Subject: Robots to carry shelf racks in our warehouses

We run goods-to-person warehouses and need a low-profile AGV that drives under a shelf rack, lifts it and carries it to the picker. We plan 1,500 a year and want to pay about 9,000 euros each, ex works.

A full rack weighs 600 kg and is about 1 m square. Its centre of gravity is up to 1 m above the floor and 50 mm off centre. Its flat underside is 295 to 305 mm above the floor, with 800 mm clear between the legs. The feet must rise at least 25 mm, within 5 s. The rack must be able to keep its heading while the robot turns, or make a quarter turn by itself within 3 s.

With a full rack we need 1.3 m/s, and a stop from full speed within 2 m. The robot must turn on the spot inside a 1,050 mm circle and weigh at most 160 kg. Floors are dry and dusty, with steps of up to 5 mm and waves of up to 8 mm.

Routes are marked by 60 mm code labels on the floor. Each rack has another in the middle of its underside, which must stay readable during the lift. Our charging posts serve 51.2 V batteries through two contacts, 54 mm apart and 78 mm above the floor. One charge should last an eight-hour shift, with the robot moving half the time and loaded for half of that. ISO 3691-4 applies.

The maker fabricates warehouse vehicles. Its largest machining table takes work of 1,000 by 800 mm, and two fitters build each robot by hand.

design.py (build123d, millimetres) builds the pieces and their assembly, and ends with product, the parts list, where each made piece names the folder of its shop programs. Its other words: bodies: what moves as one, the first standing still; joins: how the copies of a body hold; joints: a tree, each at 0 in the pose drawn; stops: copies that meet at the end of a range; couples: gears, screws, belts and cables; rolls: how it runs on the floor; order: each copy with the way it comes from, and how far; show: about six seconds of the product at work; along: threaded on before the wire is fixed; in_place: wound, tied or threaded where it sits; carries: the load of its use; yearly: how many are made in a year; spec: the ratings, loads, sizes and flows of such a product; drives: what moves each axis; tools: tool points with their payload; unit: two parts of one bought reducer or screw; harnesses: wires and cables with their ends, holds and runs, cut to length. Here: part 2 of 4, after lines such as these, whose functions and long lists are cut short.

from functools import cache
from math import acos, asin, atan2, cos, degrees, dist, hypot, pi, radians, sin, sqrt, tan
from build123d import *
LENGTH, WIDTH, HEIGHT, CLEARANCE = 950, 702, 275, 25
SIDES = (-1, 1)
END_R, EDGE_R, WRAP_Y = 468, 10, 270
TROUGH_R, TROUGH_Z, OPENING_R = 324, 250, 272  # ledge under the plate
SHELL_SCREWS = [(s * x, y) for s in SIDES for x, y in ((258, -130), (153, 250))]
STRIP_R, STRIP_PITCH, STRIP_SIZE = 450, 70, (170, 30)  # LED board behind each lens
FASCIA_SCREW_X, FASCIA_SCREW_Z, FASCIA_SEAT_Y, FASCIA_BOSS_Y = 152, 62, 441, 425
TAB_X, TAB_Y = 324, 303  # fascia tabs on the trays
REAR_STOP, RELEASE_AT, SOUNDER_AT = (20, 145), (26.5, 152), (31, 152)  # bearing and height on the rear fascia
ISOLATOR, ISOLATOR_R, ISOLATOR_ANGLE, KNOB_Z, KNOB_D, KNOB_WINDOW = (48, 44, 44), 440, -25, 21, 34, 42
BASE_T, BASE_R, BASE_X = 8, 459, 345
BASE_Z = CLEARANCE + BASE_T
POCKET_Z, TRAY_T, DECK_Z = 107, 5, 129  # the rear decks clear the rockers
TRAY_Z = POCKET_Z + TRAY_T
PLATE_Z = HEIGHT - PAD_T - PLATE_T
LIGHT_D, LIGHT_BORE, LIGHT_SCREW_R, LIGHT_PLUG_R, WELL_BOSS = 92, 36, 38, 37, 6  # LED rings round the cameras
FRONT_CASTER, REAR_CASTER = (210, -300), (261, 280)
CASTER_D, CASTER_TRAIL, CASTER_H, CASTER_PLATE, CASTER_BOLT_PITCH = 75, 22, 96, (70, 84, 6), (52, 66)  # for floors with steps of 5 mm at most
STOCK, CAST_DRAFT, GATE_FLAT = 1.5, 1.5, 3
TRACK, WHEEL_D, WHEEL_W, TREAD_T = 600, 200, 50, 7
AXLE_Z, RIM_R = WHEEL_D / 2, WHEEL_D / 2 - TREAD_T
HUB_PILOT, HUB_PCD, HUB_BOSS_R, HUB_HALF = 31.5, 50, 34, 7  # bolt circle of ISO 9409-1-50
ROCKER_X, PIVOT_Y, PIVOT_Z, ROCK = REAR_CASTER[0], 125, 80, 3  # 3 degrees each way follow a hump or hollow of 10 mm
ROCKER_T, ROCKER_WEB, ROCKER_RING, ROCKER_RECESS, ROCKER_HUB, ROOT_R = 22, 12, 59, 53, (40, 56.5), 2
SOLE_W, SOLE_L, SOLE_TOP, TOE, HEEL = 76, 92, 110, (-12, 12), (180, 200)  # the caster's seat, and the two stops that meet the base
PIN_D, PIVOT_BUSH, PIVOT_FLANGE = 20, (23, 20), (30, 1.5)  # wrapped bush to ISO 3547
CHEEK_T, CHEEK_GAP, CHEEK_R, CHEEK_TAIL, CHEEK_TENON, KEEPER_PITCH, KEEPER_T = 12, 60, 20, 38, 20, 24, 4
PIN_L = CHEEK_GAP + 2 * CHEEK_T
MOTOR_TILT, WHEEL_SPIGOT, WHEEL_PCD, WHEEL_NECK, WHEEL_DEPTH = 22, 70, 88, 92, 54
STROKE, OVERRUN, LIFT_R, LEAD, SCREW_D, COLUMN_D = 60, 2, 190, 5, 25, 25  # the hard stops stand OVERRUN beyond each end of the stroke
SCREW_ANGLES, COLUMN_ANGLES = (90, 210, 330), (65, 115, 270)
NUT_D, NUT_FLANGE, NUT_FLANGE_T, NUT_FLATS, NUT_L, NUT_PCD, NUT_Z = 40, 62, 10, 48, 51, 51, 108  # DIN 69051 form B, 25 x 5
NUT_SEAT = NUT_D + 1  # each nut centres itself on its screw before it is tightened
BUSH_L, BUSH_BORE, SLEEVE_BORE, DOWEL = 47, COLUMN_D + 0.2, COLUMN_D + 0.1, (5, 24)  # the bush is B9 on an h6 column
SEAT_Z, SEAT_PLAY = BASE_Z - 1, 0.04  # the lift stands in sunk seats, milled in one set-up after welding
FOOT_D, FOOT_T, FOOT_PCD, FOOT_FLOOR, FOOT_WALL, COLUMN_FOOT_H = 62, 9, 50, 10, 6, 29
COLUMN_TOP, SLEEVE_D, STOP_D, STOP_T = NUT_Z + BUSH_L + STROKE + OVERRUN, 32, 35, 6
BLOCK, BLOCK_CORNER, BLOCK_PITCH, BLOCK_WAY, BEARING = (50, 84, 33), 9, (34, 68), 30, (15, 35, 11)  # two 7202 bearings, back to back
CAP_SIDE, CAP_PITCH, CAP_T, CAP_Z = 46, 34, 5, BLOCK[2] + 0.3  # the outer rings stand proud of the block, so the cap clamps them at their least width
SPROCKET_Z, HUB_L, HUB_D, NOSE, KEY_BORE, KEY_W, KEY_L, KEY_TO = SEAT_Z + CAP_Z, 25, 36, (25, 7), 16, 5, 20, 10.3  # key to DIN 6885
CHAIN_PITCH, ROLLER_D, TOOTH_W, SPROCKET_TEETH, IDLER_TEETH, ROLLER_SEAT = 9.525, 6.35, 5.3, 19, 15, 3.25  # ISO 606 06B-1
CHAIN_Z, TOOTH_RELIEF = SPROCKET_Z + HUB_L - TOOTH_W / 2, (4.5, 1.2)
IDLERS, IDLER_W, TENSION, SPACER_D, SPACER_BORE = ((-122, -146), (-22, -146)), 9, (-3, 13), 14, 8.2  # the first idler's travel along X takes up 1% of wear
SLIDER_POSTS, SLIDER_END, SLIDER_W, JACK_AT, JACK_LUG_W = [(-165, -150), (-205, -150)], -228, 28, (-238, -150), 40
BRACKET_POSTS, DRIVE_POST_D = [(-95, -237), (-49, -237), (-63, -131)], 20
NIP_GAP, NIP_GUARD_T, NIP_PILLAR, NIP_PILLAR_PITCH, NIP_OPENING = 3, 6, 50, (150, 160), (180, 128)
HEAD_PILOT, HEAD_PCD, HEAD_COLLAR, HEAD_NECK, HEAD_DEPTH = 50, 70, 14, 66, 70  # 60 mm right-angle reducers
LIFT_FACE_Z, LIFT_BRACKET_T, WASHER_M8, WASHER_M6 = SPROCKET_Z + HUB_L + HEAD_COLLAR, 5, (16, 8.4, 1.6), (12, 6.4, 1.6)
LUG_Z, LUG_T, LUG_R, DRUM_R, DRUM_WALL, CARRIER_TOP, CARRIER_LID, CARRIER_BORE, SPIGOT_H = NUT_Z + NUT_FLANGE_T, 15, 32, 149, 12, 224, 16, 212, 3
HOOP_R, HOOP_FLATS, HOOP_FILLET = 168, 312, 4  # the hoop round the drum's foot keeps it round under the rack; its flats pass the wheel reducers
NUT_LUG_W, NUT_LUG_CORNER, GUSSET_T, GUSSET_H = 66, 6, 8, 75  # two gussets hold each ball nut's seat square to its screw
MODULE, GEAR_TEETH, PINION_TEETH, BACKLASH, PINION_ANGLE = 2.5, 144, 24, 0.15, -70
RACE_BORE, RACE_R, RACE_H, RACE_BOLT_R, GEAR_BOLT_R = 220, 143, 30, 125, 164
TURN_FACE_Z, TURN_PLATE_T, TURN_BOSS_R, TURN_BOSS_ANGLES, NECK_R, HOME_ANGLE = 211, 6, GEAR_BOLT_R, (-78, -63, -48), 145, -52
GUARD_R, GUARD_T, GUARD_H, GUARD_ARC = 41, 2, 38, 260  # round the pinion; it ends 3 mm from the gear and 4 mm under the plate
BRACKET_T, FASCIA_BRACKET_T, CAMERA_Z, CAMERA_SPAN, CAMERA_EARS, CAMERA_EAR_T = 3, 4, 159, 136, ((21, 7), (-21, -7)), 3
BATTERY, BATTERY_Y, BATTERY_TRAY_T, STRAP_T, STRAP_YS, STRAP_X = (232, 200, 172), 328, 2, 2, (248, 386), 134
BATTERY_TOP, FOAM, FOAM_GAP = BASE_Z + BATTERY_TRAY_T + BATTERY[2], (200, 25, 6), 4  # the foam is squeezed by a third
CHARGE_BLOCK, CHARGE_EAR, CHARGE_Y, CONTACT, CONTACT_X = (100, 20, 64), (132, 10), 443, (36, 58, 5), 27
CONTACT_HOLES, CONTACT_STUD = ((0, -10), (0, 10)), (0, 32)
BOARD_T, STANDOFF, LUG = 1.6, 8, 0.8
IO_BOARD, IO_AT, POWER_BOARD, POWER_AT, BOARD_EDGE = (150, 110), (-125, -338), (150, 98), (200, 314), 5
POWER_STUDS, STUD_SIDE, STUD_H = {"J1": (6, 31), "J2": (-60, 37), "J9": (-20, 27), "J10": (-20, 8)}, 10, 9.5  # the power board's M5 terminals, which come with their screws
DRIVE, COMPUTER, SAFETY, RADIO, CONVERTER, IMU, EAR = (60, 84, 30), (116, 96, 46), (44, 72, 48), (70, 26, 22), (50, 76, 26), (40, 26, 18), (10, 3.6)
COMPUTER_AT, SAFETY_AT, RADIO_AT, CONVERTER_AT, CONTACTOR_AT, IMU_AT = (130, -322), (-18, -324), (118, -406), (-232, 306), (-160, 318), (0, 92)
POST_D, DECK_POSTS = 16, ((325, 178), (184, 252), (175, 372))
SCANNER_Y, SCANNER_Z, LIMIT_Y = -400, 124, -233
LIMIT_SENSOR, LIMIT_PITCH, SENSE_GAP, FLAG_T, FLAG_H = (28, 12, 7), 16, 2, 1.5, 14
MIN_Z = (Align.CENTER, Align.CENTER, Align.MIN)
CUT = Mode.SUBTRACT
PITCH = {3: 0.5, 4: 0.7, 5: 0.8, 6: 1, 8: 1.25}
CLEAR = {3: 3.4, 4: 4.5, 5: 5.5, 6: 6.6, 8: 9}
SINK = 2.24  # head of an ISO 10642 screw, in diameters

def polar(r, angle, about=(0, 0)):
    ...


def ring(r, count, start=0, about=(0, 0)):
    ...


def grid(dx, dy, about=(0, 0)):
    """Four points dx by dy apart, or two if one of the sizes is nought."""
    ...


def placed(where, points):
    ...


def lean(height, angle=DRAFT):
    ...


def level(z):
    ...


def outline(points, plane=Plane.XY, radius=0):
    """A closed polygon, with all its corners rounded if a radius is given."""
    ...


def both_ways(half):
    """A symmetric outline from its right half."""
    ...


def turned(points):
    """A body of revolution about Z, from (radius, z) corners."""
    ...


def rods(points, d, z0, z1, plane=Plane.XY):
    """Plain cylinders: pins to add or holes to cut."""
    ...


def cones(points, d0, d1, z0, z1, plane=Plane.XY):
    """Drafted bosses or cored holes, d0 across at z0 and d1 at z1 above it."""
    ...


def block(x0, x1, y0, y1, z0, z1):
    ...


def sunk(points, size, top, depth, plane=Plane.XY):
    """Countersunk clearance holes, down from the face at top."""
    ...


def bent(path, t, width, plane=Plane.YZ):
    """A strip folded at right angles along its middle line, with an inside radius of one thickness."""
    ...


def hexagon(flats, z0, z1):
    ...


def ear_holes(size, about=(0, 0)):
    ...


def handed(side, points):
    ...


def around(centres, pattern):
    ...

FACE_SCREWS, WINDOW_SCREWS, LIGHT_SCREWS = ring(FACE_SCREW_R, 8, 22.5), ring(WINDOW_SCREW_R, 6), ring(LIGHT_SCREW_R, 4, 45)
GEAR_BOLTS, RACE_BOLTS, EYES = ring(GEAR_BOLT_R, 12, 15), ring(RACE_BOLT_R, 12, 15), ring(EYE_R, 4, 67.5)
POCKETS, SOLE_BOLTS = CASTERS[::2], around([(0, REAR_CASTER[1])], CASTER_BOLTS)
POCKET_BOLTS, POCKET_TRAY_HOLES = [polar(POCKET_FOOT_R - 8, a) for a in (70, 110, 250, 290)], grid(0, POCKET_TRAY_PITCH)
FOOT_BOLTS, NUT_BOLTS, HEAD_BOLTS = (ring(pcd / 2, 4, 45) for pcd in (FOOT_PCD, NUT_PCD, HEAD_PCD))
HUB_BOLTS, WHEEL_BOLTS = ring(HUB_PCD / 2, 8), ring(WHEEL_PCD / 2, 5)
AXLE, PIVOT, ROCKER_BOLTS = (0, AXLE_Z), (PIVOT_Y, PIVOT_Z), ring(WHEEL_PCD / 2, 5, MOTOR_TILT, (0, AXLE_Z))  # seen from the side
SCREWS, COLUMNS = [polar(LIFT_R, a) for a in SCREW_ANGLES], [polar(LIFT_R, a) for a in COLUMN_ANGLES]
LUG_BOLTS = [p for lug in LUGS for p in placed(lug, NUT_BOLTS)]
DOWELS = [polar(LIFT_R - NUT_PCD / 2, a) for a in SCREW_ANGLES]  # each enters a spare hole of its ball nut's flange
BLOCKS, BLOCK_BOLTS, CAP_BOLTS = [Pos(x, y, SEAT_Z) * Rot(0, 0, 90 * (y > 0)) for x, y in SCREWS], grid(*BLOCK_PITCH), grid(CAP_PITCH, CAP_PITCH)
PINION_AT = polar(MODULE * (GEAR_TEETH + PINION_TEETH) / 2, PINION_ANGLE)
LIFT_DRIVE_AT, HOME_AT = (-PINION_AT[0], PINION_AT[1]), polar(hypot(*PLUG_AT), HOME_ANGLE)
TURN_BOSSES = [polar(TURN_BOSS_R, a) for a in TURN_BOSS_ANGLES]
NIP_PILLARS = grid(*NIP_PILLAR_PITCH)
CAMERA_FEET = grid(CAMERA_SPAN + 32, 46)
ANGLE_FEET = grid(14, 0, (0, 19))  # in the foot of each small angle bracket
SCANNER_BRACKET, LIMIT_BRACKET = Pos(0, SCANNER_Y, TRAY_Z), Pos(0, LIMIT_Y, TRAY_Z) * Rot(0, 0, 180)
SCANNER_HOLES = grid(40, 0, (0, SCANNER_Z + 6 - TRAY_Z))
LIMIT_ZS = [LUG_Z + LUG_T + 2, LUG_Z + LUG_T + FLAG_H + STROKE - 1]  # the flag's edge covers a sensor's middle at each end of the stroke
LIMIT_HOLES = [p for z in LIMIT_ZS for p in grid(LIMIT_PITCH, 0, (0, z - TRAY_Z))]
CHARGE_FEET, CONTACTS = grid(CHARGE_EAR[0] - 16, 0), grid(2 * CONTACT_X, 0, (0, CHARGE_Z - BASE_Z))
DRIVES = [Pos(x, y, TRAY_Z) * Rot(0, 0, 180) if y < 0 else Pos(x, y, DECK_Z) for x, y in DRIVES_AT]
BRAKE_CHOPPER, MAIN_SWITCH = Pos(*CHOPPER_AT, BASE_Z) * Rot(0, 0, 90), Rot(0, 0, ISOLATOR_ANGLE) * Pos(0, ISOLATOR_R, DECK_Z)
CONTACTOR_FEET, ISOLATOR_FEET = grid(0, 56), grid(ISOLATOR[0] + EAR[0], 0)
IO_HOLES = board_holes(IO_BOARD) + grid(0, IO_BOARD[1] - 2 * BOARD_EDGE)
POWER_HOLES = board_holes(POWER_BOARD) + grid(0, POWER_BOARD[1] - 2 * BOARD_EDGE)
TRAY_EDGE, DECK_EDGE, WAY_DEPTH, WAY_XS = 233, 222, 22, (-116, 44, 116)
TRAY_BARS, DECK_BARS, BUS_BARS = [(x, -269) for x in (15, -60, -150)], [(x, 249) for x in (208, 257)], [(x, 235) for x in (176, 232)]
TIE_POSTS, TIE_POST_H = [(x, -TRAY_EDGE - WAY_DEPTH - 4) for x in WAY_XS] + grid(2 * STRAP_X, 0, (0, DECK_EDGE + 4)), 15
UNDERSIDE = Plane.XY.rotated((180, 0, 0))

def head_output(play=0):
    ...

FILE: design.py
def key_body(middle):
    """A round-ended key, sunk 3 mm into its shaft."""
    with BuildPart() as key:
        with BuildSketch(Plane.YZ.offset(KEY_BORE / 2 - 3)):
            with Locations((0, middle)):
                SlotOverall(KEY_L, KEY_W, rotation=90)
        extrude(amount=KEY_W)
    return key.part


@cache
def make_reducer_shaft():
    end = HEAD_COLLAR + HUB_L - 1
    with BuildPart() as shaft:
        add(head_output())
        add([key_body(HEAD_COLLAR + HUB_L / 2), *rods([(0, 0)], 6, end - 14, end)], mode=CUT)
    return shaft.part


# ---------------------------------------------------------------- drive modules

@cache
def hub_casting():
    rim, w = RIM_R + 2, WHEEL_W / 2
    half = [(rim - lean(w, 2), w), (RIM_R - 5, w), (RIM_R - 6, 3.5), (HUB_BOSS_R + 2, 3.5), (HUB_BOSS_R, HUB_HALF + 2), (0, HUB_HALF + 2)]
    with BuildPart() as hub:
        with BuildSketch(Plane.XZ) as section:
            add(outline([(rim, 0), *half, *((r, -z) for r, z in half[::-1])]))
            fillet([v for v in section.vertices() if 3 < abs(v.Y) < 4], 3)
        revolve(axis=Axis.Z)
        with PolarLocations(61, 6):
            add(turned([(0, -5), (16.5, -5), (16, 0), (16.5, 5), (0, 5)]), mode=CUT)
    return hub.part


def make_wheel_hub():
    r = HUB_PILOT / 2
    with BuildPart() as hub:
        add(hub_casting())
        Cylinder(RIM_R, 2 * WHEEL_W, mode=Mode.INTERSECT)
        add(turned([(0, -20), (45, -20), (45, -HUB_HALF), (r + 0.5, -HUB_HALF), (r, 0.5 - HUB_HALF), (r, HUB_HALF), (45, HUB_HALF), (45, 20), (0, 20)]), mode=CUT)
        add(rods(HUB_BOLTS, CLEAR[6], -HUB_HALF, HUB_HALF), mode=CUT)
    return hub.part


def make_tread():
    with BuildPart() as tread:
        with BuildSketch(Plane.XZ) as section:
            with Locations((RIM_R + TREAD_T / 2, 0)):
                Rectangle(TREAD_T, WHEEL_W)
            fillet(section.vertices().group_by(Axis.X)[-1], 3)
        revolve(axis=Axis.Z)
    return tread.part


def stop_z(y):
    """The height of a rocker's stop whose edge at y meets the base at the end of the swing."""
    return round(PIVOT_Z + (BASE_Z - PIVOT_Z + abs(y - PIVOT_Y) * sin(radians(ROCK))) / cos(radians(ROCK)), 1)


TOE_Z, HEEL_Z, SOLE_FROM, SOLE_TO = stop_z(TOE[0]), stop_z(HEEL[1]), REAR_CASTER[1] - SOLE_L / 2, REAR_CASTER[1] + SOLE_L / 2


@cache
def rocker_casting():
    """One casting serves both sides; the die parts in its middle plane."""
    half, web, (hub, length), sole = ROCKER_T / 2, ROCKER_WEB / 2 + STOCK, ROCKER_HUB, CASTER_H - STOCK - lean(SOLE_W / 2, CAST_DRAFT)
    belly, reach = PIVOT_Z - hub / 2 + 1, length / 2 + STOCK
    arm = [(TOE[0], AXLE_Z), *((y, TOE_Z - STOCK) for y in TOE), (60, belly), (PIVOT_Y + 15, belly), *((y, HEEL_Z - STOCK) for y in HEEL), (HEEL[1], 50), (SOLE_FROM - 2, sole),
           (SOLE_FROM - 2, SOLE_TOP), (95, SOLE_TOP), polar(ROCKER_RING - 1, 55, AXLE)]
    with BuildPart() as flange:
        extrude(outline([(PIVOT_Y, sole), (SOLE_TO, sole), (SOLE_TO, SOLE_TOP), (PIVOT_Y, SOLE_TOP)], Plane.YZ, 3), SOLE_W / 2, taper=CAST_DRAFT)
        with BuildSketch(Plane.XZ.offset(6 - SOLE_FROM)):  # the fillet under it
            with Locations((half + ROOT_R, sole + lean(half + ROOT_R, CAST_DRAFT) - ROOT_R)):
                Rectangle(2 * ROOT_R, 2 * ROOT_R, align=(Align.MAX, Align.MIN))
                Circle(ROOT_R + 0.1, mode=CUT)
        extrude(amount=SOLE_FROM - PIVOT_Y)
        extrude(outline([(0, PIVOT_Y + 10), (SOLE_W / 2, SOLE_FROM), (SOLE_W / 2, SOLE_TO), (0, SOLE_TO)]), HEIGHT, mode=Mode.INTERSECT)
    with BuildPart() as recess:
        add(cones([AXLE], 2 * ROCKER_RECESS - 5, 2 * ROCKER_RECESS - 3, web, half, Plane.YZ))
        fillet(recess.edges().sort_by(Axis.X)[0], 2)
    with BuildPart() as casting:
        with BuildSketch(Plane.YZ) as side:
            add(outline(arm))
            fillet([v for v in side.vertices() if TOE_Z < v.Y < PIVOT_Z or v.Y == SOLE_TOP], 8)
        extrude(amount=half, taper=CAST_DRAFT)
        add(cones([AXLE], 2 * ROCKER_RING, 2 * (ROCKER_RING - lean(half, CAST_DRAFT)), 0, half, Plane.YZ))
        add([flange.part, *cones([PIVOT], hub + 2 * lean(reach, CAST_DRAFT), hub, 0, reach, Plane.YZ)])
        flank = casting.faces().filter_by(Plane.YZ).filter_by_position(Axis.X, half - 1, half + 1)
        fillet([e for e in flank.edges().filter_by(GeomType.CIRCLE) if abs(e.radius - hub / 2) < 1], ROOT_R)
        add(cones([AXLE], WHEEL_SPIGOT - 5, WHEEL_SPIGOT - 4, 0, half, Plane.YZ) + cones([PIVOT], PIVOT_BUSH[0] - 6, PIVOT_BUSH[0] - 4, 0, reach, Plane.YZ), mode=CUT)
        add(recess.part, mode=CUT)
        mirror(about=Plane.YZ)
    return casting.part


def chamfered_bore(at, d, length):
    r, end = d / 2, length / 2
    return Plane.YZ * Pos(*at) * turned([(0, -end), (r + 0.5, -end), (r, 0.5 - end), (r, end - 0.5), (r + 0.5, end), (0, end)])


def make_rocker():
    with BuildPart() as rocker:
        add(rocker_casting())
        for s in SIDES:
            add(rods([AXLE], 2 * ROCKER_RECESS, s * ROCKER_WEB / 2, s * SOLE_W, Plane.YZ) + rods([PIVOT], ROCKER_HUB[0] + 2, s * ROCKER_HUB[1] / 2, s * SOLE_W, Plane.YZ), mode=CUT)
        add([chamfered_bore(AXLE, WHEEL_SPIGOT, ROCKER_WEB), chamfered_bore(PIVOT, PIVOT_BUSH[0], ROCKER_HUB[1])], mode=CUT)  # both H7
        add([block(-SOLE_W, SOLE_W, y0, y1, 0, z) for y0, y1, z in ((-PIVOT_Y, PIVOT_Y, TOE_Z), (PIVOT_Y, SOLE_FROM, HEEL_Z), (SOLE_FROM, LENGTH, CASTER_H))], mode=CUT)
        add(rods(ROCKER_BOLTS, CLEAR[6], -ROCKER_T, ROCKER_T, Plane.YZ) + rods(SOLE_BOLTS, 8, 0, HEIGHT), mode=CUT)
    return rocker.part


def make_pivot_bush():
    (d, length), (flange, t), r = PIVOT_BUSH, PIVOT_FLANGE, PIN_D / 2 + 0.02
    return turned([(r, t), (flange / 2, t), (flange / 2, 0), (d / 2 + 0.02, 0), (d / 2 + 0.02, 0.6 - length), (d / 2 - 0.3, -length), (r, -length)])


def make_pin_keeper():
    with BuildPart() as keeper:
        with BuildSketch():
            with Locations((KEEPER_PITCH / 2, 0)):
                SlotCenterToCenter(KEEPER_PITCH, PIN_D + 4)
            with Locations((0, 0), (KEEPER_PITCH, 0)):
                Circle(CLEAR[8] / 2, mode=CUT)
        extrude(amount=KEEPER_T)
    return keeper.part


def make_column_foot():
    """A flanged socket, bored H8."""
    r, boss, rim, height = COLUMN_D / 2, COLUMN_D / 2 + FOOT_WALL, FOOT_D / 2, COLUMN_FOOT_H
    with BuildPart() as socket:
        add(turned([(0, 0), (rim, 0), (rim, FOOT_T - 0.5), (rim - 0.5, FOOT_T), (boss, FOOT_T), (boss, height - 0.5), (boss - 0.5, height), (r + 0.5, height), (r, height - 0.5), (r, FOOT_FLOOR), (0, FOOT_FLOOR)]))
        add(sunk([(0, 0)], 8, 0, FOOT_FLOOR, UNDERSIDE) + rods(FOOT_BOLTS, CLEAR[6], 0, FOOT_T), mode=CUT)
    return socket.part


END_THREAD, END_DRILL = 18, 23
COLUMN_L, POST_L, DECK_POST_L, DRIVE_POST_L = COLUMN_TOP - SEAT_Z - FOOT_FLOOR, TROUGH_Z - BASE_Z, DECK_Z - TRAY_T - BASE_Z, LIFT_FACE_Z - LIFT_BRACKET_T - SEAT_Z


def pillar(d, length, thread):
    """A length of bright bar (h6 if hardened), chamfered and tapped at both ends."""
    r, tap, core = d / 2 - 0.005, thread / 2, (thread - PITCH[thread]) / 2
    end = [(0, END_DRILL), (core, END_DRILL), (core, END_THREAD), (tap, END_THREAD), (tap, 0), (r - 1, 0), (r, 1)]
    return turned([*end, *((x, length - z) for x, z in end[::-1])])


def make_pivot_pin():
    return pillar(PIN_D, PIN_L, 8)


def make_column():
    return pillar(COLUMN_D, COLUMN_L, 8)


def make_post():
    return pillar(POST_D, POST_L, 5)


def make_deck_post():
    return pillar(POST_D, DECK_POST_L, 5)


def make_drive_post():
    return pillar(DRIVE_POST_D, DRIVE_POST_L, 6)


def tube(d, bore, length):
    with BuildPart() as sleeve:
        Cylinder(d / 2, length, align=MIN_Z)
        Hole(bore / 2)
    return sleeve.part


# ---------------------------------------------------------------- lift

BEARING_Z, CAP_THREAD, CAP_DRILL = CAP_Z - 2 * BEARING[2], 10, 13


def make_bearing_block():
    r, top = BEARING[1] / 2, BLOCK[2]
    with BuildPart() as housing:
        with BuildSketch():
            RectangleRounded(*BLOCK[:2], BLOCK_CORNER)
            with Locations(*BLOCK_BOLTS):
                Circle(CLEAR[6] / 2, mode=CUT)
        extrude(amount=top)
        add(turned([(0, 0), (BLOCK_WAY / 2, 0), (BLOCK_WAY / 2, BEARING_Z), (r, BEARING_Z), (r, top - 0.5), (r + 0.5, top), (0, top)]), mode=CUT)
        add(rods(CAP_BOLTS, 4, top - CAP_THREAD, top) + rods(CAP_BOLTS, 4 - PITCH[4], top - CAP_DRILL, top), mode=CUT)
    return housing.part


def make_bearing_cap():
    with BuildPart() as cap:
        with BuildSketch():
            RectangleRounded(CAP_SIDE, CAP_SIDE, 6)
            Circle(BLOCK_WAY / 2, mode=CUT)
            with Locations(*CAP_BOLTS):
                Circle(CLEAR[4] / 2, mode=CUT)
        extrude(amount=CAP_T)
    return cap.part


def make_bearing_inner():
    r, w = BEARING[0] / 2, BEARING[2]
    return turned([(r, 0), (11.3, 0), (11.3, 2), (13, 2), (15.5, 4), (15.5, w - 4), (13, w - 2), (11.3, w - 2), (11.3, w), (r, w)])


def make_bearing_outer():
    r, w = BEARING[1] / 2, BEARING[2]
    return turned([(14, 0), (r - 0.5, 0), (r, 0.5), (r, w - 0.5), (r - 0.5, w), (14, w), (14, w - 2.77), (15.52, w - 3.99), (15.52, 3.99), (14, 2.77)])


def make_ball_screw():
    """With its end machined for bearings, sprocket and lock nut; the thread runs 2 mm in under the lower bearing. z counts from the block's seat."""
    journal, seat, r, top = BEARING[0] / 2, KEY_BORE / 2 - 0.01, SCREW_D / 2, NUT_Z + NUT_L + STROKE + OVERRUN + 1 - SEAT_Z
    with BuildPart() as screw:
        add(turned([(0, 3), (journal - 0.5, 3), (journal, 3.5), (journal, CAP_Z + 0.5), (seat, CAP_Z + 1), (seat, CAP_Z + HUB_L), (r, CAP_Z + HUB_L), (r, top - 1), (r - 1, top), (0, top)]))
        add(key_body(CAP_Z + HUB_L / 2), mode=CUT)
    return screw.part


def make_lock_nut():
    with BuildPart() as nut:
        add(turned([(BEARING[0] / 2, 0), (10.5, 0), (12.5, -1.2), (12.5, -7), (BEARING[0] / 2, -7)]))
        with PolarLocations(12.5, 4):
            Box(4, 4, 20, mode=CUT)
    return nut.part


def flanged(bore, length):
    """The body and tapped flange that ball nuts and guide bushes share; all six are screwed to the carrier from above."""
    r, body, rim = bore / 2, NUT_D / 2 - 0.015, NUT_FLANGE / 2
    with BuildPart() as bush:
        add(turned([(r + 0.5, 0), (rim, 0), (rim, NUT_FLANGE_T), (body, NUT_FLANGE_T), (body, length - 1), (body - 1, length), (r + 0.5, length), (r, length - 0.5), (r, 0.5)]))
        add(rods(NUT_BOLTS, 6, 0, NUT_FLANGE_T), mode=CUT)
    return bush.part


def make_ball_nut():
    with BuildPart() as body:
        add(flanged(SCREW_D + 0.06, NUT_L))
        add(rods(grid(NUT_PCD, 0), CLEAR[6], 0, NUT_FLANGE_T), mode=CUT)
        Box(2 * NUT_FLANGE, NUT_FLATS, NUT_L, align=MIN_Z, mode=Mode.INTERSECT)
    return body.part


def make_guide_bush():
    return flanged(BUSH_BORE, BUSH_L)


SLEEVE_L, SPACER_L = NUT_Z - OVERRUN - SEAT_Z - COLUMN_FOOT_H, LIFT_FACE_Z - LIFT_BRACKET_T - CHAIN_Z - IDLER_W / 2


def make_stop_sleeve():
    return tube(SLEEVE_D, SLEEVE_BORE, SLEEVE_L)


def make_stop_washer():
    return tube(STOP_D, CLEAR[8], STOP_T)


def make_idler_spacer():
    return tube(SPACER_D, SPACER_BORE, SPACER_L)


def pitch_radius(teeth):
    return CHAIN_PITCH / 2 / sin(pi / teeth)


def tip_radius(teeth):
    return round(pitch_radius(teeth) + 2)


def tooth_gap(teeth, inset=0):
    """The upper half of a sprocket's gap on +X, or of a path inset from it: root, end of the roller's seat, a point past the tip, and the flank's radius."""
    r, seat = pitch_radius(teeth), ROLLER_SEAT - inset
    way, flank = 90 + 180 / teeth, CHAIN_PITCH - seat
    return (r - seat, 0), polar(seat, way, (r, 0)), polar(flank, way + 180 + 36, polar(r, 360 / teeth)), flank


def sprocket_face(teeth):
    root, seat, tip, flank = tooth_gap(teeth)
    with BuildSketch() as gap:
        with BuildLine():
            ThreePointArc(seat, root, (seat[0], -seat[1]))
            RadiusArc(seat, tip, -flank)
            RadiusArc((seat[0], -seat[1]), (tip[0], -tip[1]), flank)
            Line(tip, (tip[0], -tip[1]))
        make_face()
    with BuildSketch() as wheel:
        Circle(tip_radius(teeth))
        with PolarLocations(0, teeth):
            add(gap.sketch, mode=CUT)
    return wheel.sketch


def keyed_bore():
    r = KEY_BORE / 2
    return [turned([(0, 0), (r + 0.5, 0), (r, 0.5), (r, HUB_L - 0.5), (r + 0.5, HUB_L), (0, HUB_L)]), block(0, KEY_TO, -KEY_W / 2, KEY_W / 2, 0, HUB_L)]


def make_sprocket():
    tip, low, (high, relief) = tip_radius(SPROCKET_TEETH), HUB_L - TOOTH_W, TOOTH_RELIEF
    with BuildPart() as sprocket:
        extrude(level(low) * sprocket_face(SPROCKET_TEETH), TOOTH_W)
        for z, s in ((low, 1), (HUB_L, -1)):  # the teeth's sides lead the chain on
            add(turned([(tip - high, z), (tip + high, z), (tip + high, z + 2 * s * relief)]), mode=CUT)
        add(rods([(0, 0)], HUB_D, NOSE[1], HUB_L) + rods([(0, 0)], NOSE[0], 0, NOSE[1]))
        add(keyed_bore(), mode=CUT)
    return sprocket.part


def idler_race(play=0):
    w = IDLER_W / 2
    return turned([(4, -w), (7 + play, -w), (7 + play, -2 - play), (9 + play, -2 - play), (9 + play, 2 + play), (7 + play, 2 + play), (7 + play, w), (4, w)])


def make_idler():
    with BuildPart() as idler:
        extrude(sprocket_face(IDLER_TEETH), TOOTH_W / 2, both=True)
        Cylinder(13, IDLER_W - 2)
        Hole(5)
        add(idler_race(0.03), mode=CUT)
    return idler.part


# The chain's wheels in its order of running: centre, teeth, and 1 inside the loop or -1 outside
CHAIN_WHEELS = [(SCREWS[0], SPROCKET_TEETH, 1), (SCREWS[1], SPROCKET_TEETH, 1), (IDLERS[0], IDLER_TEETH, -1),
                (LIFT_DRIVE_AT, SPROCKET_TEETH, 1), (IDLERS[1], IDLER_TEETH, -1), (SCREWS[2], SPROCKET_TEETH, 1)]


@cache
def chain_wraps():
    """For each wheel: the bearing at which the chain runs on, and the signed angle that it wraps."""
    headings = []
    for (a, za, sa), (b, zb, sb) in zip(CHAIN_WHEELS, CHAIN_WHEELS[1:] + CHAIN_WHEELS[:1]):
        headings.append(degrees(atan2(b[1] - a[1], b[0] - a[0]) + asin((sa * pitch_radius(za) - sb * pitch_radius(zb)) / dist(a, b))))
    return [(headings[k - 1] - 90 * s, s * (s * (headings[k] - headings[k - 1]) % 360)) for k, (_, _, s) in enumerate(CHAIN_WHEELS)]


def chain_arcs(outward=0):
    return [[polar(pitch_radius(z) + s * outward, on + wrap * f, at) for f in (0, 0.5, 1)] for (at, z, s), (on, wrap) in zip(CHAIN_WHEELS, chain_wraps())]


@cache
def chain_rollers():
    """The rollers' centres, and for each wheel the bearing of a gap that holds one."""
    arcs = chain_arcs()
    spans = [(a[2], b[0]) for a, b in zip(arcs, arcs[1:] + arcs[:1])]
    wrapped = [abs(wrap) * z / 360 for (_, z, _), (_, wrap) in zip(CHAIN_WHEELS, chain_wraps())]
    free = sum(dist(*span) for span in spans)
    pitch = free / (2 * round((sum(wrapped) + free / CHAIN_PITCH) / 2) - sum(wrapped))
    rollers, gaps, link = [], [], 0
    for (at, z, s), (on, _), links, (a, b) in zip(CHAIN_WHEELS, chain_wraps(), wrapped, spans):
        gaps.append(on + s * link * 360 / z)
        while link < links:
            rollers.append(polar(pitch_radius(z), on + s * link * 360 / z, at))
            link += 1
        link, links = link - links, dist(a, b) / pitch
        while link < links - 1e-6:
            rollers.append(tuple(u + (v - u) * link / links for u, v in zip(a, b)))
            link += 1
        link -= links
    return rollers, gaps


def chain_face(outward):
    arcs = chain_arcs(outward)
    with BuildSketch() as loop:
        with BuildLine():
            for arc, after in zip(arcs, arcs[1:] + arcs[:1]):
                ThreePointArc(*arc)
                Line(arc[2], after[0])
        make_face()
    return loop.sketch


CHAIN_INSIDE, CHAIN_PLATES, CHAIN_DEPTH = 5.72, 2.3, 8.2


def make_chain():
    with BuildPart() as chain:
        with BuildSketch(level(CHAIN_INSIDE / 2), level(-CHAIN_INSIDE / 2 - CHAIN_PLATES)):
            add(chain_face(CHAIN_DEPTH / 2))
            add(chain_face(-CHAIN_DEPTH / 2), mode=CUT)
        extrude(amount=CHAIN_PLATES)
        add(rods(chain_rollers()[0], ROLLER_D, -CHAIN_INSIDE / 2, CHAIN_INSIDE / 2))
    return chain.part


def make_nip_guard():
    """It lies inside the chain's loop and fills the nips of the three screws' sprockets."""
    edge = LIFT_R / 2 + pitch_radius(SPROCKET_TEETH) - CHAIN_DEPTH / 2 - NIP_GAP
    with BuildPart() as guard:
        with BuildSketch() as plan:
            add(outline(ring(2 * edge, 3, 90)))
            Circle(LIFT_R, mode=Mode.INTERSECT)
            with Locations(*SCREWS):
                Circle(tip_radius(SPROCKET_TEETH) + NIP_GAP, mode=CUT)
            fillet(plan.vertices(), 1.5)
            RectangleRounded(*NIP_OPENING, 25, mode=CUT)
            with Locations(*NIP_PILLARS):
                Circle(CLEAR[3] / 2, mode=CUT)
            with Locations(*ear_holes(IMU, IMU_AT)):  # for the key to the inertial sensor's screws
                Circle(3, mode=CUT)
        extrude(amount=NIP_GUARD_T)
    return guard.part


def make_lift_bracket():
    """A flat plate for the lift's reducer and the fixed idler. Its turned posts stand on the same milled level as the bearing blocks."""
    with BuildPart() as bracket:
        with BuildSketch():
            add(outline([(-106, -248), (-38, -248), (-38, -177), (-9, -157), (-9, -134), (-52, -120), (-73, -120), (-92, -165), (-106, -165)], radius=4))
            with Locations(LIFT_DRIVE_AT):
                Circle(HEAD_PILOT / 2 + 0.2, mode=CUT)
                with Locations(*HEAD_BOLTS):
                    Circle(CLEAR[5] / 2, mode=CUT)
            with Locations(IDLERS[1]):
                Circle(WASHER_M8[1] / 2, mode=CUT)
        extrude(amount=LIFT_BRACKET_T)
        add(sunk(BRACKET_POSTS, 6, LIFT_BRACKET_T, LIFT_BRACKET_T), mode=CUT)
    return bracket.part


def make_tension_slider():
    """The jack screw pushes it and its idler into the chain; two screws, clear of carrier and slewing ring, clamp it to its posts."""
    (x, y), (least, most) = IDLERS[0], TENSION
    with BuildPart() as slider:
        with BuildSketch():
            with Locations((SLIDER_END, (y + JACK_AT[1]) / 2)):
                RectangleRounded(x + 11 - SLIDER_END, SLIDER_W, 4, align=(Align.MIN, Align.CENTER))
            with Locations((x, y)):
                Circle(WASHER_M8[1] / 2, mode=CUT)
            with Locations(*around(SLIDER_POSTS, [(-(least + most) / 2, 0)])):
                SlotCenterToCenter(most - least, CLEAR[6], mode=CUT)
        extrude(amount=LIFT_BRACKET_T)
    return slider.part


@cache
def carrier_room():
    """The drum's hollow, with a groove behind each boss."""
    low, lid, r = LUG_Z - STOCK, CARRIER_TOP - CARRIER_LID, DRUM_R - DRUM_WALL
    with BuildPart() as room:
        with BuildSketch(Plane.XZ) as section:
            add(outline([(0, low), (r, low), (r - lean(lid - low, 2), lid), (CARRIER_BORE / 2 + 1, lid), (CARRIER_BORE / 2, CARRIER_TOP + SPIGOT_H), (0, CARRIER_TOP + SPIGOT_H)]))
            fillet(section.vertices().sort_by(Axis.X)[-2], 4)
        revolve(axis=Axis.Z)
        with BuildSketch(level(low)):
            with Locations(*(Rot(0, 0, a) * Pos(TURN_BOSS_R - 20, 0) for a in TURN_BOSS_ANGLES)):
                SlotCenterToCenter(20, 10)
        extrude(amount=TURN_FACE_Z - END_DRILL - 5 - low, taper=1.2)
    return room.part


@cache
def carrier_casting():
    """All six lugs are cast solid, each under a riser."""
    low, top, lug_top = LUG_Z - STOCK, CARRIER_TOP + SPIGOT_H, LUG_Z + LUG_T
    with BuildPart() as lug:
        with BuildSketch(level(low)):
            with Locations((LIFT_R - 40, 0)):
                SlotCenterToCenter(80, 2 * LUG_R)
        extrude(amount=lug_top - low, taper=2)
    toe, flank, crest = LIFT_R + LUG_R - NUT_LUG_CORNER, NUT_LUG_W / 2 - 1, lug_top + GUSSET_H
    with BuildPart() as nut_lug:
        for s in SIDES:
            extrude(outline([(s * (flank - y), z) for y, z in ((GUSSET_T, lug_top - 1), (0, lug_top - 1), (2, crest), (GUSSET_T - 2, crest))], Plane.YZ), toe)
        split(bisect_by=Plane((toe, 0, lug_top), z_dir=(-GUSSET_H, 0, DRUM_R - toe)))
        with BuildSketch(level(low)):
            with Locations((LIFT_R - 40, 0)):
                RectangleRounded(80 + 2 * LUG_R, NUT_LUG_W, NUT_LUG_CORNER)
        extrude(amount=lug_top - low, taper=2)
    with BuildPart() as boss:
        with BuildSketch(level(low)):
            with Locations((TURN_BOSS_R - 15, 0)):
                SlotCenterToCenter(30, 21)
        extrude(amount=TURN_FACE_Z + STOCK - low, taper=1.2)
    with BuildPart() as casting:
        add(cones([(0, 0)], 2 * DRUM_R, 2 * (DRUM_R - lean(top - low, CAST_DRAFT)), low, top))
        with BuildSketch(level(low)):
            Circle(HOOP_R)
            Rectangle(HOOP_FLATS, LENGTH, mode=Mode.INTERSECT)
        extrude(amount=lug_top - low, taper=2)
        fillet(casting.edges().filter_by(GeomType.CIRCLE).filter_by_position(Axis.Z, lug_top - 1, lug_top + 1).sort_by(SortBy.RADIUS)[0], HOOP_FILLET)
        for feature, angles in ((lug, COLUMN_ANGLES), (nut_lug, SCREW_ANGLES), (boss, TURN_BOSS_ANGLES)):
            with Locations(*(Rot(0, 0, a) for a in angles)):
                add(feature.part)
        add(carrier_room(), mode=CUT)
    return casting.part

def make_carrier():
    spigot = RACE_BORE / 2 - 0.03
    with BuildPart() as carrier:
        add(carrier_casting())
        add(block(-WIDTH, WIDTH, -WIDTH, LIFT_R + LUG_R - GATE_FLAT, LUG_Z, HEIGHT), mode=Mode.INTERSECT)
        add(turned([(spigot, HEIGHT), (spigot, CARRIER_TOP), (NECK_R, CARRIER_TOP), (NECK_R, TURN_FACE_Z), (LIFT_R, TURN_FACE_Z), (LIFT_R, HEIGHT)]), mode=CUT)
        for seats, d in ((SCREWS, NUT_SEAT), (COLUMNS, NUT_D)):
            add(rods(seats, d, LUG_Z, LUG_Z + LUG_T) + cones(seats, d + 1.6, d, LUG_Z, LUG_Z + 0.8), mode=CUT)
        add(rods(LUG_BOLTS, CLEAR[6], LUG_Z, LUG_Z + LUG_T) + rods(DOWELS, DOWEL[0] - 0.02, LUG_Z, LUG_Z + LUG_T), mode=CUT)
        add(rods(RACE_BOLTS, 8, CARRIER_TOP - CARRIER_LID, CARRIER_TOP) + rods(TURN_BOSSES, 8, TURN_FACE_Z - END_THREAD, TURN_FACE_Z), mode=CUT)
        add(rods(TURN_BOSSES, 8 - PITCH[8], TURN_FACE_Z - END_DRILL, TURN_FACE_Z), mode=CUT)
    return carrier.part


# ---------------------------------------------------------------- plate rotation

def gear_face(teeth):
    """Involute teeth of 20 degrees, one of them on +X."""
    pitch = MODULE * teeth / 2
    base, root, tip = pitch * cos(radians(20)), pitch - 1.25 * MODULE, pitch + MODULE
    involute = lambda r: tan(acos(base / r)) - acos(base / r)
    half = lambda r: degrees((pi * MODULE / 2 - BACKLASH) / 2 / pitch + involute(pitch) - involute(max(r, base)))
    start, edges = max(root, base), []
    for k in range(teeth):
        at = lambda r, s, turn=0: (*polar(r, 360 * (k + turn) / teeth + s * half(r)), 0)
        for s in SIDES:
            edges.append(Edge.make_three_point_arc(at(start, s), at(pitch, s), at(tip, s)))
            if start > root:
                edges.append(Edge.make_line(at(root, s), at(start, s)))
        edges += [Edge.make_line(at(tip, -1), at(tip, 1)), Edge.make_line(at(root, 1), at(root, -1, 1))]
    return Face(Wire(edges))


def make_pinion():
    with BuildPart() as pinion:
        extrude(gear_face(PINION_TEETH), HUB_L, dir=(0, 0, 1))
        add(keyed_bore(), mode=CUT)
    return pinion.part


def race_way(play):
    """Where the slewing ring's races meet: the ball track between two sealed gaps."""
    middle = (CARRIER_TOP + PLATE_Z) / 2
    return [(RACE_R + 10 * play, middle - 6), (RACE_R + play + 1, middle - 5), (RACE_R + play + 6, middle), (RACE_R + play + 1, middle + 5), (RACE_R + 10 * play, middle + 6)]


def make_inner_race():
    top, r = CARRIER_TOP + RACE_H, RACE_BORE / 2
    with BuildPart() as race:
        add(turned([(r, CARRIER_TOP + 1), (r + 1, CARRIER_TOP), (RACE_R, CARRIER_TOP), *race_way(0), (RACE_R, top), (r, top)]))
        with Locations(*((x, y, top) for x, y in RACE_BOLTS)):
            CounterBoreHole(CLEAR[8] / 2, 7.5, 9)
    return race.part


def make_geared_race():
    low, inner = PLATE_Z - RACE_H, RACE_R + 0.5
    with BuildPart() as race:
        extrude(level(low) * gear_face(GEAR_TEETH), 20, dir=(0, 0, 1))
        add(rods([(0, 0)], 2 * GEAR_BOLT_R + 20, low + 20, PLATE_Z))
        add([turned([(0, low), (inner, low), *race_way(0.05), (inner, PLATE_Z), (0, PLATE_Z)]), *rods(GEAR_BOLTS, 8, low, PLATE_Z)], mode=CUT)
    return race.part


def make_turn_plate():
    x, y = PINION_AT
    with BuildPart() as plate:
        with BuildSketch():
            add(outline([(x - 50, y + 70), (x - 50, y + 26), (x - 44, y - 8), (x + 44, y - 16), (x + 66, y + 36), (x + 56, y + 92), (x, y + 92)], radius=6))
            with Locations(PINION_AT):
                Circle(GUARD_R + GUARD_T + 5)
            Circle(NECK_R + 3, mode=CUT)
            with Locations(*TURN_BOSSES):  # slots, to set the backlash; the 5 mm key goes down through the geared race's tapped holes
                SlotCenterToCenter(2, CLEAR[8], rotation=PINION_ANGLE, mode=CUT)
            with Locations(HOME_AT):
                Circle(6.2, mode=CUT)
            with Locations(PINION_AT):
                Circle(HEAD_PILOT / 2 + 0.2, mode=CUT)
                with Locations(*HEAD_BOLTS):
                    Circle(CLEAR[5] / 2, mode=CUT)
        extrude(amount=TURN_PLATE_T)
    return plate.part


def make_pinion_guard():
    with BuildPart() as guard:
        with BuildSketch(Plane.XZ):
            with Locations((GUARD_R, 0)):
                Rectangle(GUARD_T, GUARD_H, align=Align.MIN)
        revolve(axis=Axis.Z, revolution_arc=GUARD_ARC)
    return guard.part


# ---------------------------------------------------------------- trays and brackets

def tray(edge, threads, bars, holes):
    """An aluminium heat plate with tapped holes and tie bars."""
    with BuildPart() as plate:
        with BuildSketch():
            add(outline(edge, radius=4))
            Circle(BASE_R, mode=Mode.INTERSECT)
            with Locations(*around(bars, grid(0, 12))):
                Circle(3, mode=CUT)
        extrude(amount=TRAY_T)
        add(holes + [hole for size, points in threads.items() for hole in rods(points, size, 0, TRAY_T)], mode=CUT)
    return plate.part


FRONT_BOXES = [*placed(DRIVES[0], ear_holes(DRIVE)), *placed(DRIVES[2], ear_holes(DRIVE)), *ear_holes(COMPUTER, COMPUTER_AT), *ear_holes(SAFETY, SAFETY_AT), *ear_holes(RADIO, RADIO_AT)]
LEFT_BOXES = [*placed(DRIVES[1], ear_holes(DRIVE)), *ear_holes(CONVERTER, CONVERTER_AT), *around([CONTACTOR_AT], CONTACTOR_FEET)]
RIGHT_BOXES = placed(DRIVES[3], ear_holes(DRIVE)) + placed(MAIN_SWITCH, ISOLATOR_FEET)
TRAY_ANGLES = placed(SCANNER_BRACKET, ANGLE_FEET) + placed(LIMIT_BRACKET, ANGLE_FEET)
IO_PILLARS, POWER_PILLARS = around([IO_AT], IO_HOLES), around([POWER_AT], POWER_HOLES)
FRONT_THREADS = {4: FRONT_BOXES + TRAY_ANGLES + grid(2 * TAB_X, 0, (0, -TAB_Y)), 3: IO_PILLARS + TIE_POSTS[:3]}
LEFT_THREADS = {5: [(-STRAP_X, y) for y in STRAP_YS], 4: LEFT_BOXES + [(-TAB_X, TAB_Y)], 3: TIE_POSTS[3:4]}
RIGHT_THREADS = {5: [(STRAP_X, y) for y in STRAP_YS], 4: RIGHT_BOXES + [(TAB_X, TAB_Y)], 3: POWER_PILLARS + TIE_POSTS[4:]}


def wing(edge):
    """The part of a tray that reaches toward the wheel, under a servo drive."""
    return [(270, edge), (270, 116), (340, 116), (340, TAB_Y + 7), (TAB_X - 14, TAB_Y + 7), (TAB_X - 14, END_R)]


def make_front_tray():
    ways = [(x + dx, -TRAY_EDGE - dy) for x in WAY_XS for dx, dy in ((-16, 0), (-16, WAY_DEPTH), (16, WAY_DEPTH), (16, 0))]
    return tray(ways + both_ways([(x, -y) for x, y in wing(TRAY_EDGE)]), FRONT_THREADS, TRAY_BARS, rods(around(POCKETS, POCKET_TRAY_HOLES), CLEAR[5], 0, TRAY_T))


def deck(side, threads, notches=()):
    inner = BATTERY[0] / 2 + 5
    holes = [*sunk(handed(side, DECK_POSTS), 5, TRAY_T, TRAY_T), *rods(SHELL_SCREWS, POST_D + 1, 0, TRAY_T), *notches]
    return tray(handed(side, (*wing(DECK_EDGE), (inner, END_R), (inner, DECK_EDGE))), threads, handed(side, DECK_BARS + BUS_BARS), holes)


def make_left_deck():
    return deck(-1, LEFT_THREADS, rods([polar(BASE_R + 35, 90 + REAR_STOP[0])], 100, 0, TRAY_T))  # notched for the stop button's cup


def make_right_deck():
    return deck(1, RIGHT_THREADS)


def angle_path(height, t):
    return [(t / 2, height), (t / 2, t / 2), (27, t / 2)]


FASCIA_ANGLE_H, SCANNER_ANGLE_H, LIMIT_ANGLE_H = FASCIA_SCREW_Z + 9 - BASE_Z, SCANNER_Z + 18 - TRAY_Z, LIMIT_ZS[1] + 9 - TRAY_Z
FASCIA_HOLES = [(0, FASCIA_SCREW_Z - BASE_Z)]


def angle_bracket(height, width, t, holes, d):
    with BuildPart() as bracket:
        add(bent(angle_path(height, t), t, width))
        add(rods(ANGLE_FEET, CLEAR[4], 0, t) + rods(holes, d, -t, 0, Plane.XZ), mode=CUT)
    return bracket.part


def make_fascia_bracket():
    return angle_bracket(FASCIA_ANGLE_H, 28, FASCIA_BRACKET_T, FASCIA_HOLES, 4)


def make_scanner_bracket():
    return angle_bracket(SCANNER_ANGLE_H, 56, BRACKET_T, SCANNER_HOLES, 5)  # wide holes, to level the beam


def make_limit_bracket():
    return angle_bracket(LIMIT_ANGLE_H, 40, BRACKET_T, LIMIT_HOLES, 3)


FLAG_Y = LIFT_R + LIMIT_Y + LIMIT_SENSOR[2] + SENSE_GAP + FLAG_T / 2  # from the front column
FLAG_PATH = [(FLAG_Y, FLAG_H), (FLAG_Y, FLAG_T / 2), (NUT_FLANGE / 2 + 1, FLAG_T / 2)]


def make_limit_flag():
    """A steel ring under the front bush's screws, with a tab for the limit sensors to see."""
    with BuildPart() as flag:
        add(bent(FLAG_PATH, FLAG_T, 2 * NUT_FLANGE))
        with BuildSketch():
            Circle(NUT_FLANGE / 2)
            Rectangle(LIMIT_SENSOR[0], NUT_FLANGE, align=(Align.CENTER, Align.MAX))
            Circle(NUT_D / 2 + 0.5, mode=CUT)
            with Locations(*NUT_BOLTS):
                Circle(CLEAR[6] / 2, mode=CUT)
        extrude(amount=FLAG_H, mode=Mode.INTERSECT)
    return flag.part


def hat_path(span, low, high, foot, t):
    """The middle line of a hat section that is span wide inside, stands on low and has its top at high."""
    return both_ways([(span / 2 + foot, low + t / 2), (span / 2 + t / 2, low + t / 2), (span / 2 + t / 2, high - t / 2)])[::-1]


CAMERA_PATH = hat_path(CAMERA_SPAN, BASE_Z, CAMERA_Z, 25, BRACKET_T)
CAMERA_THREADS = [(s * x, y) for s in SIDES for x, y in CAMERA_EARS]
STRAP_PATH = hat_path(BATTERY[0] + 1, DECK_Z, BATTERY_TOP + FOAM_GAP + STRAP_T, 26, STRAP_T)
BATTERY_TRAY_PATH = both_ways([(BATTERY[1] / 2 + 1.5, 16), (BATTERY[1] / 2 + 1.5, BATTERY_TRAY_T / 2)])[::-1]


def make_camera_bridge():
    with BuildPart() as bridge:
        add(bent(CAMERA_PATH, BRACKET_T, 70, Plane.XZ))
        add(rods(CAMERA_FEET, CLEAR[5], 0, CAMERA_Z) + rods(LIGHT_SCREWS, CLEAR[3], 0, CAMERA_Z) + rods(CAMERA_THREADS, 3, 0, CAMERA_Z), mode=CUT)
        add(rods(grid(52, 0, (0, 110)), 6, -CAMERA_SPAN, CAMERA_SPAN, Plane.YZ), mode=CUT)  # for cable ties
    return bridge.part


def make_battery_strap():
    with BuildPart() as strap:
        add(bent(STRAP_PATH, STRAP_T, 26, Plane.XZ))
        add(rods(grid(2 * STRAP_X, 0), CLEAR[5], 0, HEIGHT), mode=CUT)
    return strap.part


def make_battery_tray():
    return bent(BATTERY_TRAY_PATH, BATTERY_TRAY_T, 140)


def make_charge_block():
    w, t, h = CHARGE_BLOCK
    with BuildPart() as holder:
        Box(w, t, h, align=MIN_Z)
        Box(CHARGE_EAR[0], t, CHARGE_EAR[1], align=MIN_Z)
        add(rods(CHARGE_FEET, CLEAR[5], 0, h) + rods(around(CONTACTS, CONTACT_HOLES), 4, -t, t, Plane.XZ), mode=CUT)
    return holder.part


def make_charge_contact():
    w, h, t = CONTACT
    with BuildPart() as contact:
        with BuildSketch():
            with Locations((0, h / 2 - 18)):
                RectangleRounded(w, h, 4)
        extrude(amount=t)
        add(sunk(CONTACT_HOLES, 4, t, t) + rods([CONTACT_STUD], 5, 0, t), mode=CUT)
    return contact.part


# ---------------------------------------------------------------- boards and bought electrics

def board(size, holes):
    with BuildPart() as laminate:
        with BuildSketch():
            Rectangle(*size)
            with Locations(*holes):
                Circle(1.6, mode=CUT)
        extrude(amount=BOARD_T)
    return laminate.part


STRIP_HOLES = grid(STRIP_PITCH, 0, (0, -9))


def make_io_board():
    return board(IO_BOARD, IO_HOLES)


def make_power_board():
    with BuildPart() as fitted:
        add(board(POWER_BOARD, POWER_HOLES))
        with BuildSketch(level(BOARD_T)):
            with Locations(*POWER_STUDS.values()):
                Rectangle(STUD_SIDE, STUD_SIDE)
                Circle(2.5, mode=CUT)
        extrude(amount=STUD_H)
    return fitted.part


def make_strip_board():
    return board(STRIP_SIZE, STRIP_HOLES)


def make_ring_light():
    with BuildPart() as laminate:
        add(tube(LIGHT_D, LIGHT_BORE, BOARD_T))
        add(rods(LIGHT_SCREWS, 3.2, 0, BOARD_T), mode=CUT)
    return laminate.part


# Sockets of the bought units: plug, middle of the mouth, way out, way along the pins
PLUG_SIZE = {"XT60": (15.5, 8.2, 8), "XT30": (10.2, 5.2, 6), "MR60": (19, 8, 8), "RJ45": (13.5, 13, 13), "USB-A": (16, 8, 12), "USB-C": (12, 6.5, 7),
             **{f"Micro-Fit 2x{n}": (3 * n + 0.9, 6.9, 6) for n in range(1, 13)}, **{f"JST XH {n}": (2.5 * n + 2.3, 5.7, 5) for n in range(2, 5)}}
EAST, WEST, AFT, FORE, UP, DOWN = (1, 0, 0), (-1, 0, 0), (0, 1, 0), (0, -1, 0), (0, 0, 1), (0, 0, -1)
SOCKETS = {
    "Servo drive": {"motor": ("MR60", (0, 42, 13), AFT, EAST), "encoder": ("Micro-Fit 2x4", (20, 42, 13), AFT, EAST), "home": ("JST XH 3", (-20, 42, 13), AFT, EAST), "safety": ("JST XH 3", (-19, 12, 30), UP, AFT),
                    "supply": ("XT60", (0, 0, 30), UP, AFT), "bus a": ("Micro-Fit 2x3", (0, -26, 30), UP, AFT), "bus b": ("Micro-Fit 2x3", (0, 26, 30), UP, AFT)},
    "Computer": {"bus a": ("Micro-Fit 2x3", (-42, 36, 46), UP, AFT), "bus b": ("Micro-Fit 2x3", (58, 38, 9), EAST, AFT), "up": ("USB-A", (-58, 14, 32), WEST, AFT), "down": ("USB-A", (-58, 14, 16), WEST, AFT),
                 "radio": ("USB-A", (58, -30, 14), EAST, AFT), "scanner": ("RJ45", (-58, -12, 14), WEST, AFT)},
    "Safety controller": {"io": ("Micro-Fit 2x12", (0, 14, 48), UP, AFT), "scanner": ("Micro-Fit 2x4", (0, -24, 48), UP, AFT)},
    "Radio": {"usb": ("USB-C", (35, 0, 12), EAST, AFT)},
    "Converter": {"in": ("XT30", (0, 22, 26), UP, AFT), "out": ("Micro-Fit 2x1", (0, -22, 26), UP, AFT)},
    "Inertial sensor": {"data": ("JST XH 4", (-20, 0, 12), WEST, AFT)},
    "Code camera": {"usb": ("USB-C", (0, -14.5, 16), FORE, EAST)},
    "Battery": {"charge": ("XT60", (0, 100, 146), AFT, EAST), "bus": ("Micro-Fit 2x3", (0, -54, 172), UP, AFT)},
    "Contactor": {"coil": ("JST XH 4", (-23, 0, 34), WEST, AFT)},
    "Brake chopper": {"link": ("XT60", (0, 0, 40), UP, AFT)},
}


def sockets(unit):
    """The room for each plug, round its contact carrier."""
    return [Plane(at, row, out) * (block(-w / 2 - 0.3, w / 2 + 0.3, -h / 2 - 0.3, h / 2 + 0.3, -deep - 0.3, 1) - block(-w / 3, w / 3, -0.6, 0.6, -deep - 1, -0.5))
            for plug, at, out, row in SOCKETS[unit].values() for w, h, deep in [PLUG_SIZE[plug]]]


def boxed(unit, size, fins=()):
    """A bought box with its ears, sockets and cooling grooves."""
    with BuildPart() as box:
        Box(*size, align=MIN_Z)
        chamfer(box.edges().group_by(Axis.Z)[-1], 1.5)
        Box(size[0], size[1] + 2 * EAR[0], EAR[1], align=MIN_Z)
        add(rods(ear_holes(size), CLEAR[4], 0, EAR[1]) + sockets(unit) + [block(x - 1.5, x + 1.5, -size[1], size[1], size[2] - 4, size[2]) for x in fins], mode=CUT)
    return box.part


def make_radio():
    with BuildPart() as radio:
        add(boxed("Radio", RADIO))
        add(cones(grid(40, 0), 10, 7, RADIO[2], RADIO[2] + 70))
    return radio.part


PACK_POLES, PACK_POLE_Z, ISOLATOR_POLES, ISOLATOR_POLE_Z = grid(0, 24, (103, 19)), BATTERY[2] + 6, grid(24, 0, (0, -10)), ISOLATOR[2] + 3


def make_battery():
    with BuildPart() as pack:
        Box(*BATTERY, align=MIN_Z)
        fillet(pack.edges(), 4)
        add([*rods(PACK_POLES, 13, BATTERY[2] - 1, PACK_POLE_Z), block(94, 112, 18, 20, BATTERY[2] - 1, PACK_POLE_Z + 8)])
        add([block(s * 55, s * 85, -2, 42, BATTERY[2] - 18, BATTERY[2]) for s in SIDES] + sockets("Battery") + rods(PACK_POLES, 5, PACK_POLE_Z - 8, PACK_POLE_Z), mode=CUT)
    return pack.part


def make_isolator():
    w, t, h = ISOLATOR
    with BuildPart() as switch:
        Box(w, t, h, align=MIN_Z)
        fillet(switch.edges().filter_by(Axis.Z), 2)
        with BuildSketch():
            SlotOverall(w + 2 * EAR[0] + 2, 14)
        extrude(amount=EAR[1])
        add([*rods(ISOLATOR_POLES, 11, h, ISOLATOR_POLE_Z), block(-1, 1, -t / 2, 0, h, ISOLATOR_POLE_Z + 8)])
        add(rods([(0, KNOB_Z)], KNOB_D, -t / 2, -t / 2 - 2, Plane.XZ))
        with BuildSketch(Plane.XZ.offset(-t / 2)):
            with Locations((0, KNOB_Z)):
                SlotOverall(KNOB_D - 2, 8, rotation=90)
        extrude(amount=-12.5)
        add(rods(ISOLATOR_FEET, CLEAR[4], 0, EAR[1]) + rods(ISOLATOR_POLES, 5, ISOLATOR_POLE_Z - 8, ISOLATOR_POLE_Z), mode=CUT)
    return switch.part


CONTACTOR_H, CONTACTOR_POLES = 48, grid(0, 22)


def make_contactor():
    with BuildPart() as contactor:
        with BuildSketch():
            SlotOverall(68, 16, rotation=90)
        extrude(amount=EAR[1])
        Cylinder(20, CONTACTOR_H - 3, align=MIN_Z)
        add([*rods(CONTACTOR_POLES, 11, 0, CONTACTOR_H), block(-17, 17, -1, 1, 0, CONTACTOR_H + 8), block(-23, 0, -9, 9, 28, 40)])
        add(rods(CONTACTOR_FEET, CLEAR[4], 0, EAR[1]) + rods(CONTACTOR_POLES, 5, CONTACTOR_H - 11, CONTACTOR_H) + sockets("Contactor"), mode=CUT)
    return contactor.part


def make_code_camera():
    with BuildPart() as camera:
        Box(29, 29, 30, align=MIN_Z)
        with Locations(*((x - 2 * x / abs(x), y) for x, y in CAMERA_EARS)):
            Box(12, 8, CAMERA_EAR_T, align=MIN_Z)
        add(turned([(0, 30), (12, 30), (12, 36), (14.5, 36), (14.5, 58), (12, 58), (10, 55), (0, 56)]))
        add(rods(CAMERA_EARS, CLEAR[3], 0, CAMERA_EAR_T) + sockets("Code camera"), mode=CUT)
    return camera.part


def make_scanner():
    with BuildPart() as scanner:
        with Locations((0, -28, 0)):
            add(block(-28, 28, -28, 28, -11, 9.5))
            fillet(scanner.edges().filter_by(Axis.Z), 4)
            add(turned([(0, 9.5), (25, 9.5), (22, 37), (23, 37), (23, 42), (0, 42)]))
        add(rods([(x, z + TRAY_Z - SCANNER_Z) for x, z in SCANNER_HOLES], 4, 0, 8, Plane.XZ), mode=CUT)
    return scanner.part


def make_limit_sensor():
    with BuildPart() as sensor:
        Box(*LIMIT_SENSOR, align=MIN_Z)
        add(sunk(grid(LIMIT_PITCH, 0), 3, LIMIT_SENSOR[2], LIMIT_SENSOR[2]), mode=CUT)
    return sensor.part


def make_home_sensor():
    with BuildPart() as sensor:
        add([*rods([(0, 0)], 12, -TURN_PLATE_T - 7, PLATE_Z - 2 - TURN_FACE_Z - TURN_PLATE_T), hexagon(17, 0, 4)])
    return sensor.part


def make_stop_button():
    with BuildPart() as button:
        with BuildSketch(Plane.XZ) as section:
            add(outline([(0, -34), (10, -34), (10, -14), (11, -14), (11, 0), (14.5, 0), (14.5, 6), (12, 6), (12, 11), (20, 11), (20, 19), (0, 21)]))
            fillet(section.vertices().group_by(Axis.X)[-1].sort_by(Axis.Y)[-1], 5)
        revolve(axis=Axis.Z)
    return button.part


def make_push_button():
    return turned([(0, -28), (8.5, -28), (8.5, -14), (9.5, -14), (9.5, 0), (11, 0), (11, 0.8), (9.5, 2.2), (7.5, 2.2), (7.5, 1), (6.5, 1), (6.5, 2), (0, 2)])


def make_sounder():
    with BuildPart() as sounder:
        add(turned([(0, -28), (10, -28), (10, -14), (11, -14), (11, 0), (14, 0), (14, 4), (12, 7), (0, 7)]))
        add(rods(ring(6, 6), 2.5, 4, 7), mode=CUT)
    return sounder.part


def make_lamp():
    return turned([(0, -18), (3, -18), (3, -14), (4, -14), (4, 0), (5.5, 0), (5.5, 0.8), (3, 1.6), (2, 2.4), (0, 2.8)])


def make_tie_mount():
    with BuildPart() as mount:
        Box(19, 19, 1.5, align=MIN_Z)
        Box(10, 6, 5, align=MIN_Z)
        add(block(-2.6, 2.6, -4, 4, 1.5, 3.5), mode=CUT)
    return mount.part


# ---------------------------------------------------------------- fasteners

@cache
def screw(standard, d, length):
    """A socket screw: cap head (4762), button head (7380) or countersunk (10642)."""
    r = d / 2
    if standard == 4762:
        head, top, key = {3: 2.75, 4: 3.5, 5: 4.25, 6: 5, 8: 6.5}[d], d, {3: 2.5, 4: 3, 5: 4, 6: 5, 8: 6}[d]
        shape = [(r, 0), (head, 0), (head, 0.9 * d), (head - 0.09 * d, d)]
    elif standard == 7380:
        head, top, key = {3: 2.85, 4: 3.8, 5: 4.75, 6: 5.25, 8: 7}[d], 0.55 * d, {3: 2, 4: 2.5, 5: 3, 6: 4, 8: 5}[d]
        shape = [(r, 0), (head, 0), (head, 0.15 * top), (0.9 * head, 0.4 * top), (0.68 * head, 0.78 * top), (0.46 * head, top)]
    else:
        head, top, key = SINK * r, 0, {3: 2, 4: 2.5, 5: 3, 6: 4, 8: 5}[d]
        shape = [(r, r - head), (head, 0)]
    with BuildPart() as bolt:
        add(turned([(0, -length), (0.8 * r, -length), (r, 0.2 * r - length), *shape, (0, top)]))
        add(hexagon(key, top - (0.55 if standard == 4762 else 0.38) * d, top), mode=CUT)
    return bolt.part


def make_dowel():
    r, length = DOWEL[0] / 2, DOWEL[1]
    return turned([(0, 0), (r - 0.5, 0), (r, 0.5), (r, length - 0.5), (r - 0.5, length), (0, length)])


def make_tapping_screw():
    with BuildPart() as bolt:
        add(turned([(0, -9.5), (0.3, -9.5), (1.45, -7.2), (1.45, 0), (2.75, 0), (2.75, 1.4), (1.8, 2.4), (0, 2.4)]))
        add([block(-1.5, 1.5, -0.35, 0.35, 1.1, 3), block(-0.35, 0.35, -1.5, 1.5, 1.1, 3)], mode=CUT)
    return bolt.part


@cache
def nut(d, flats, height):
    with BuildPart() as body:
        add(hexagon(flats, 0, height))
        Hole(d / 2)
    return body.part


@cache
def insert_nut(d, flats, height, overall):
    """A self-locking nut with its nylon collar."""
    with BuildPart() as body:
        add([hexagon(flats, 0, height), *cones([(0, 0)], 0.94 * flats, 0.8 * flats, height, overall)])
        Hole(d / 2)
    return body.part
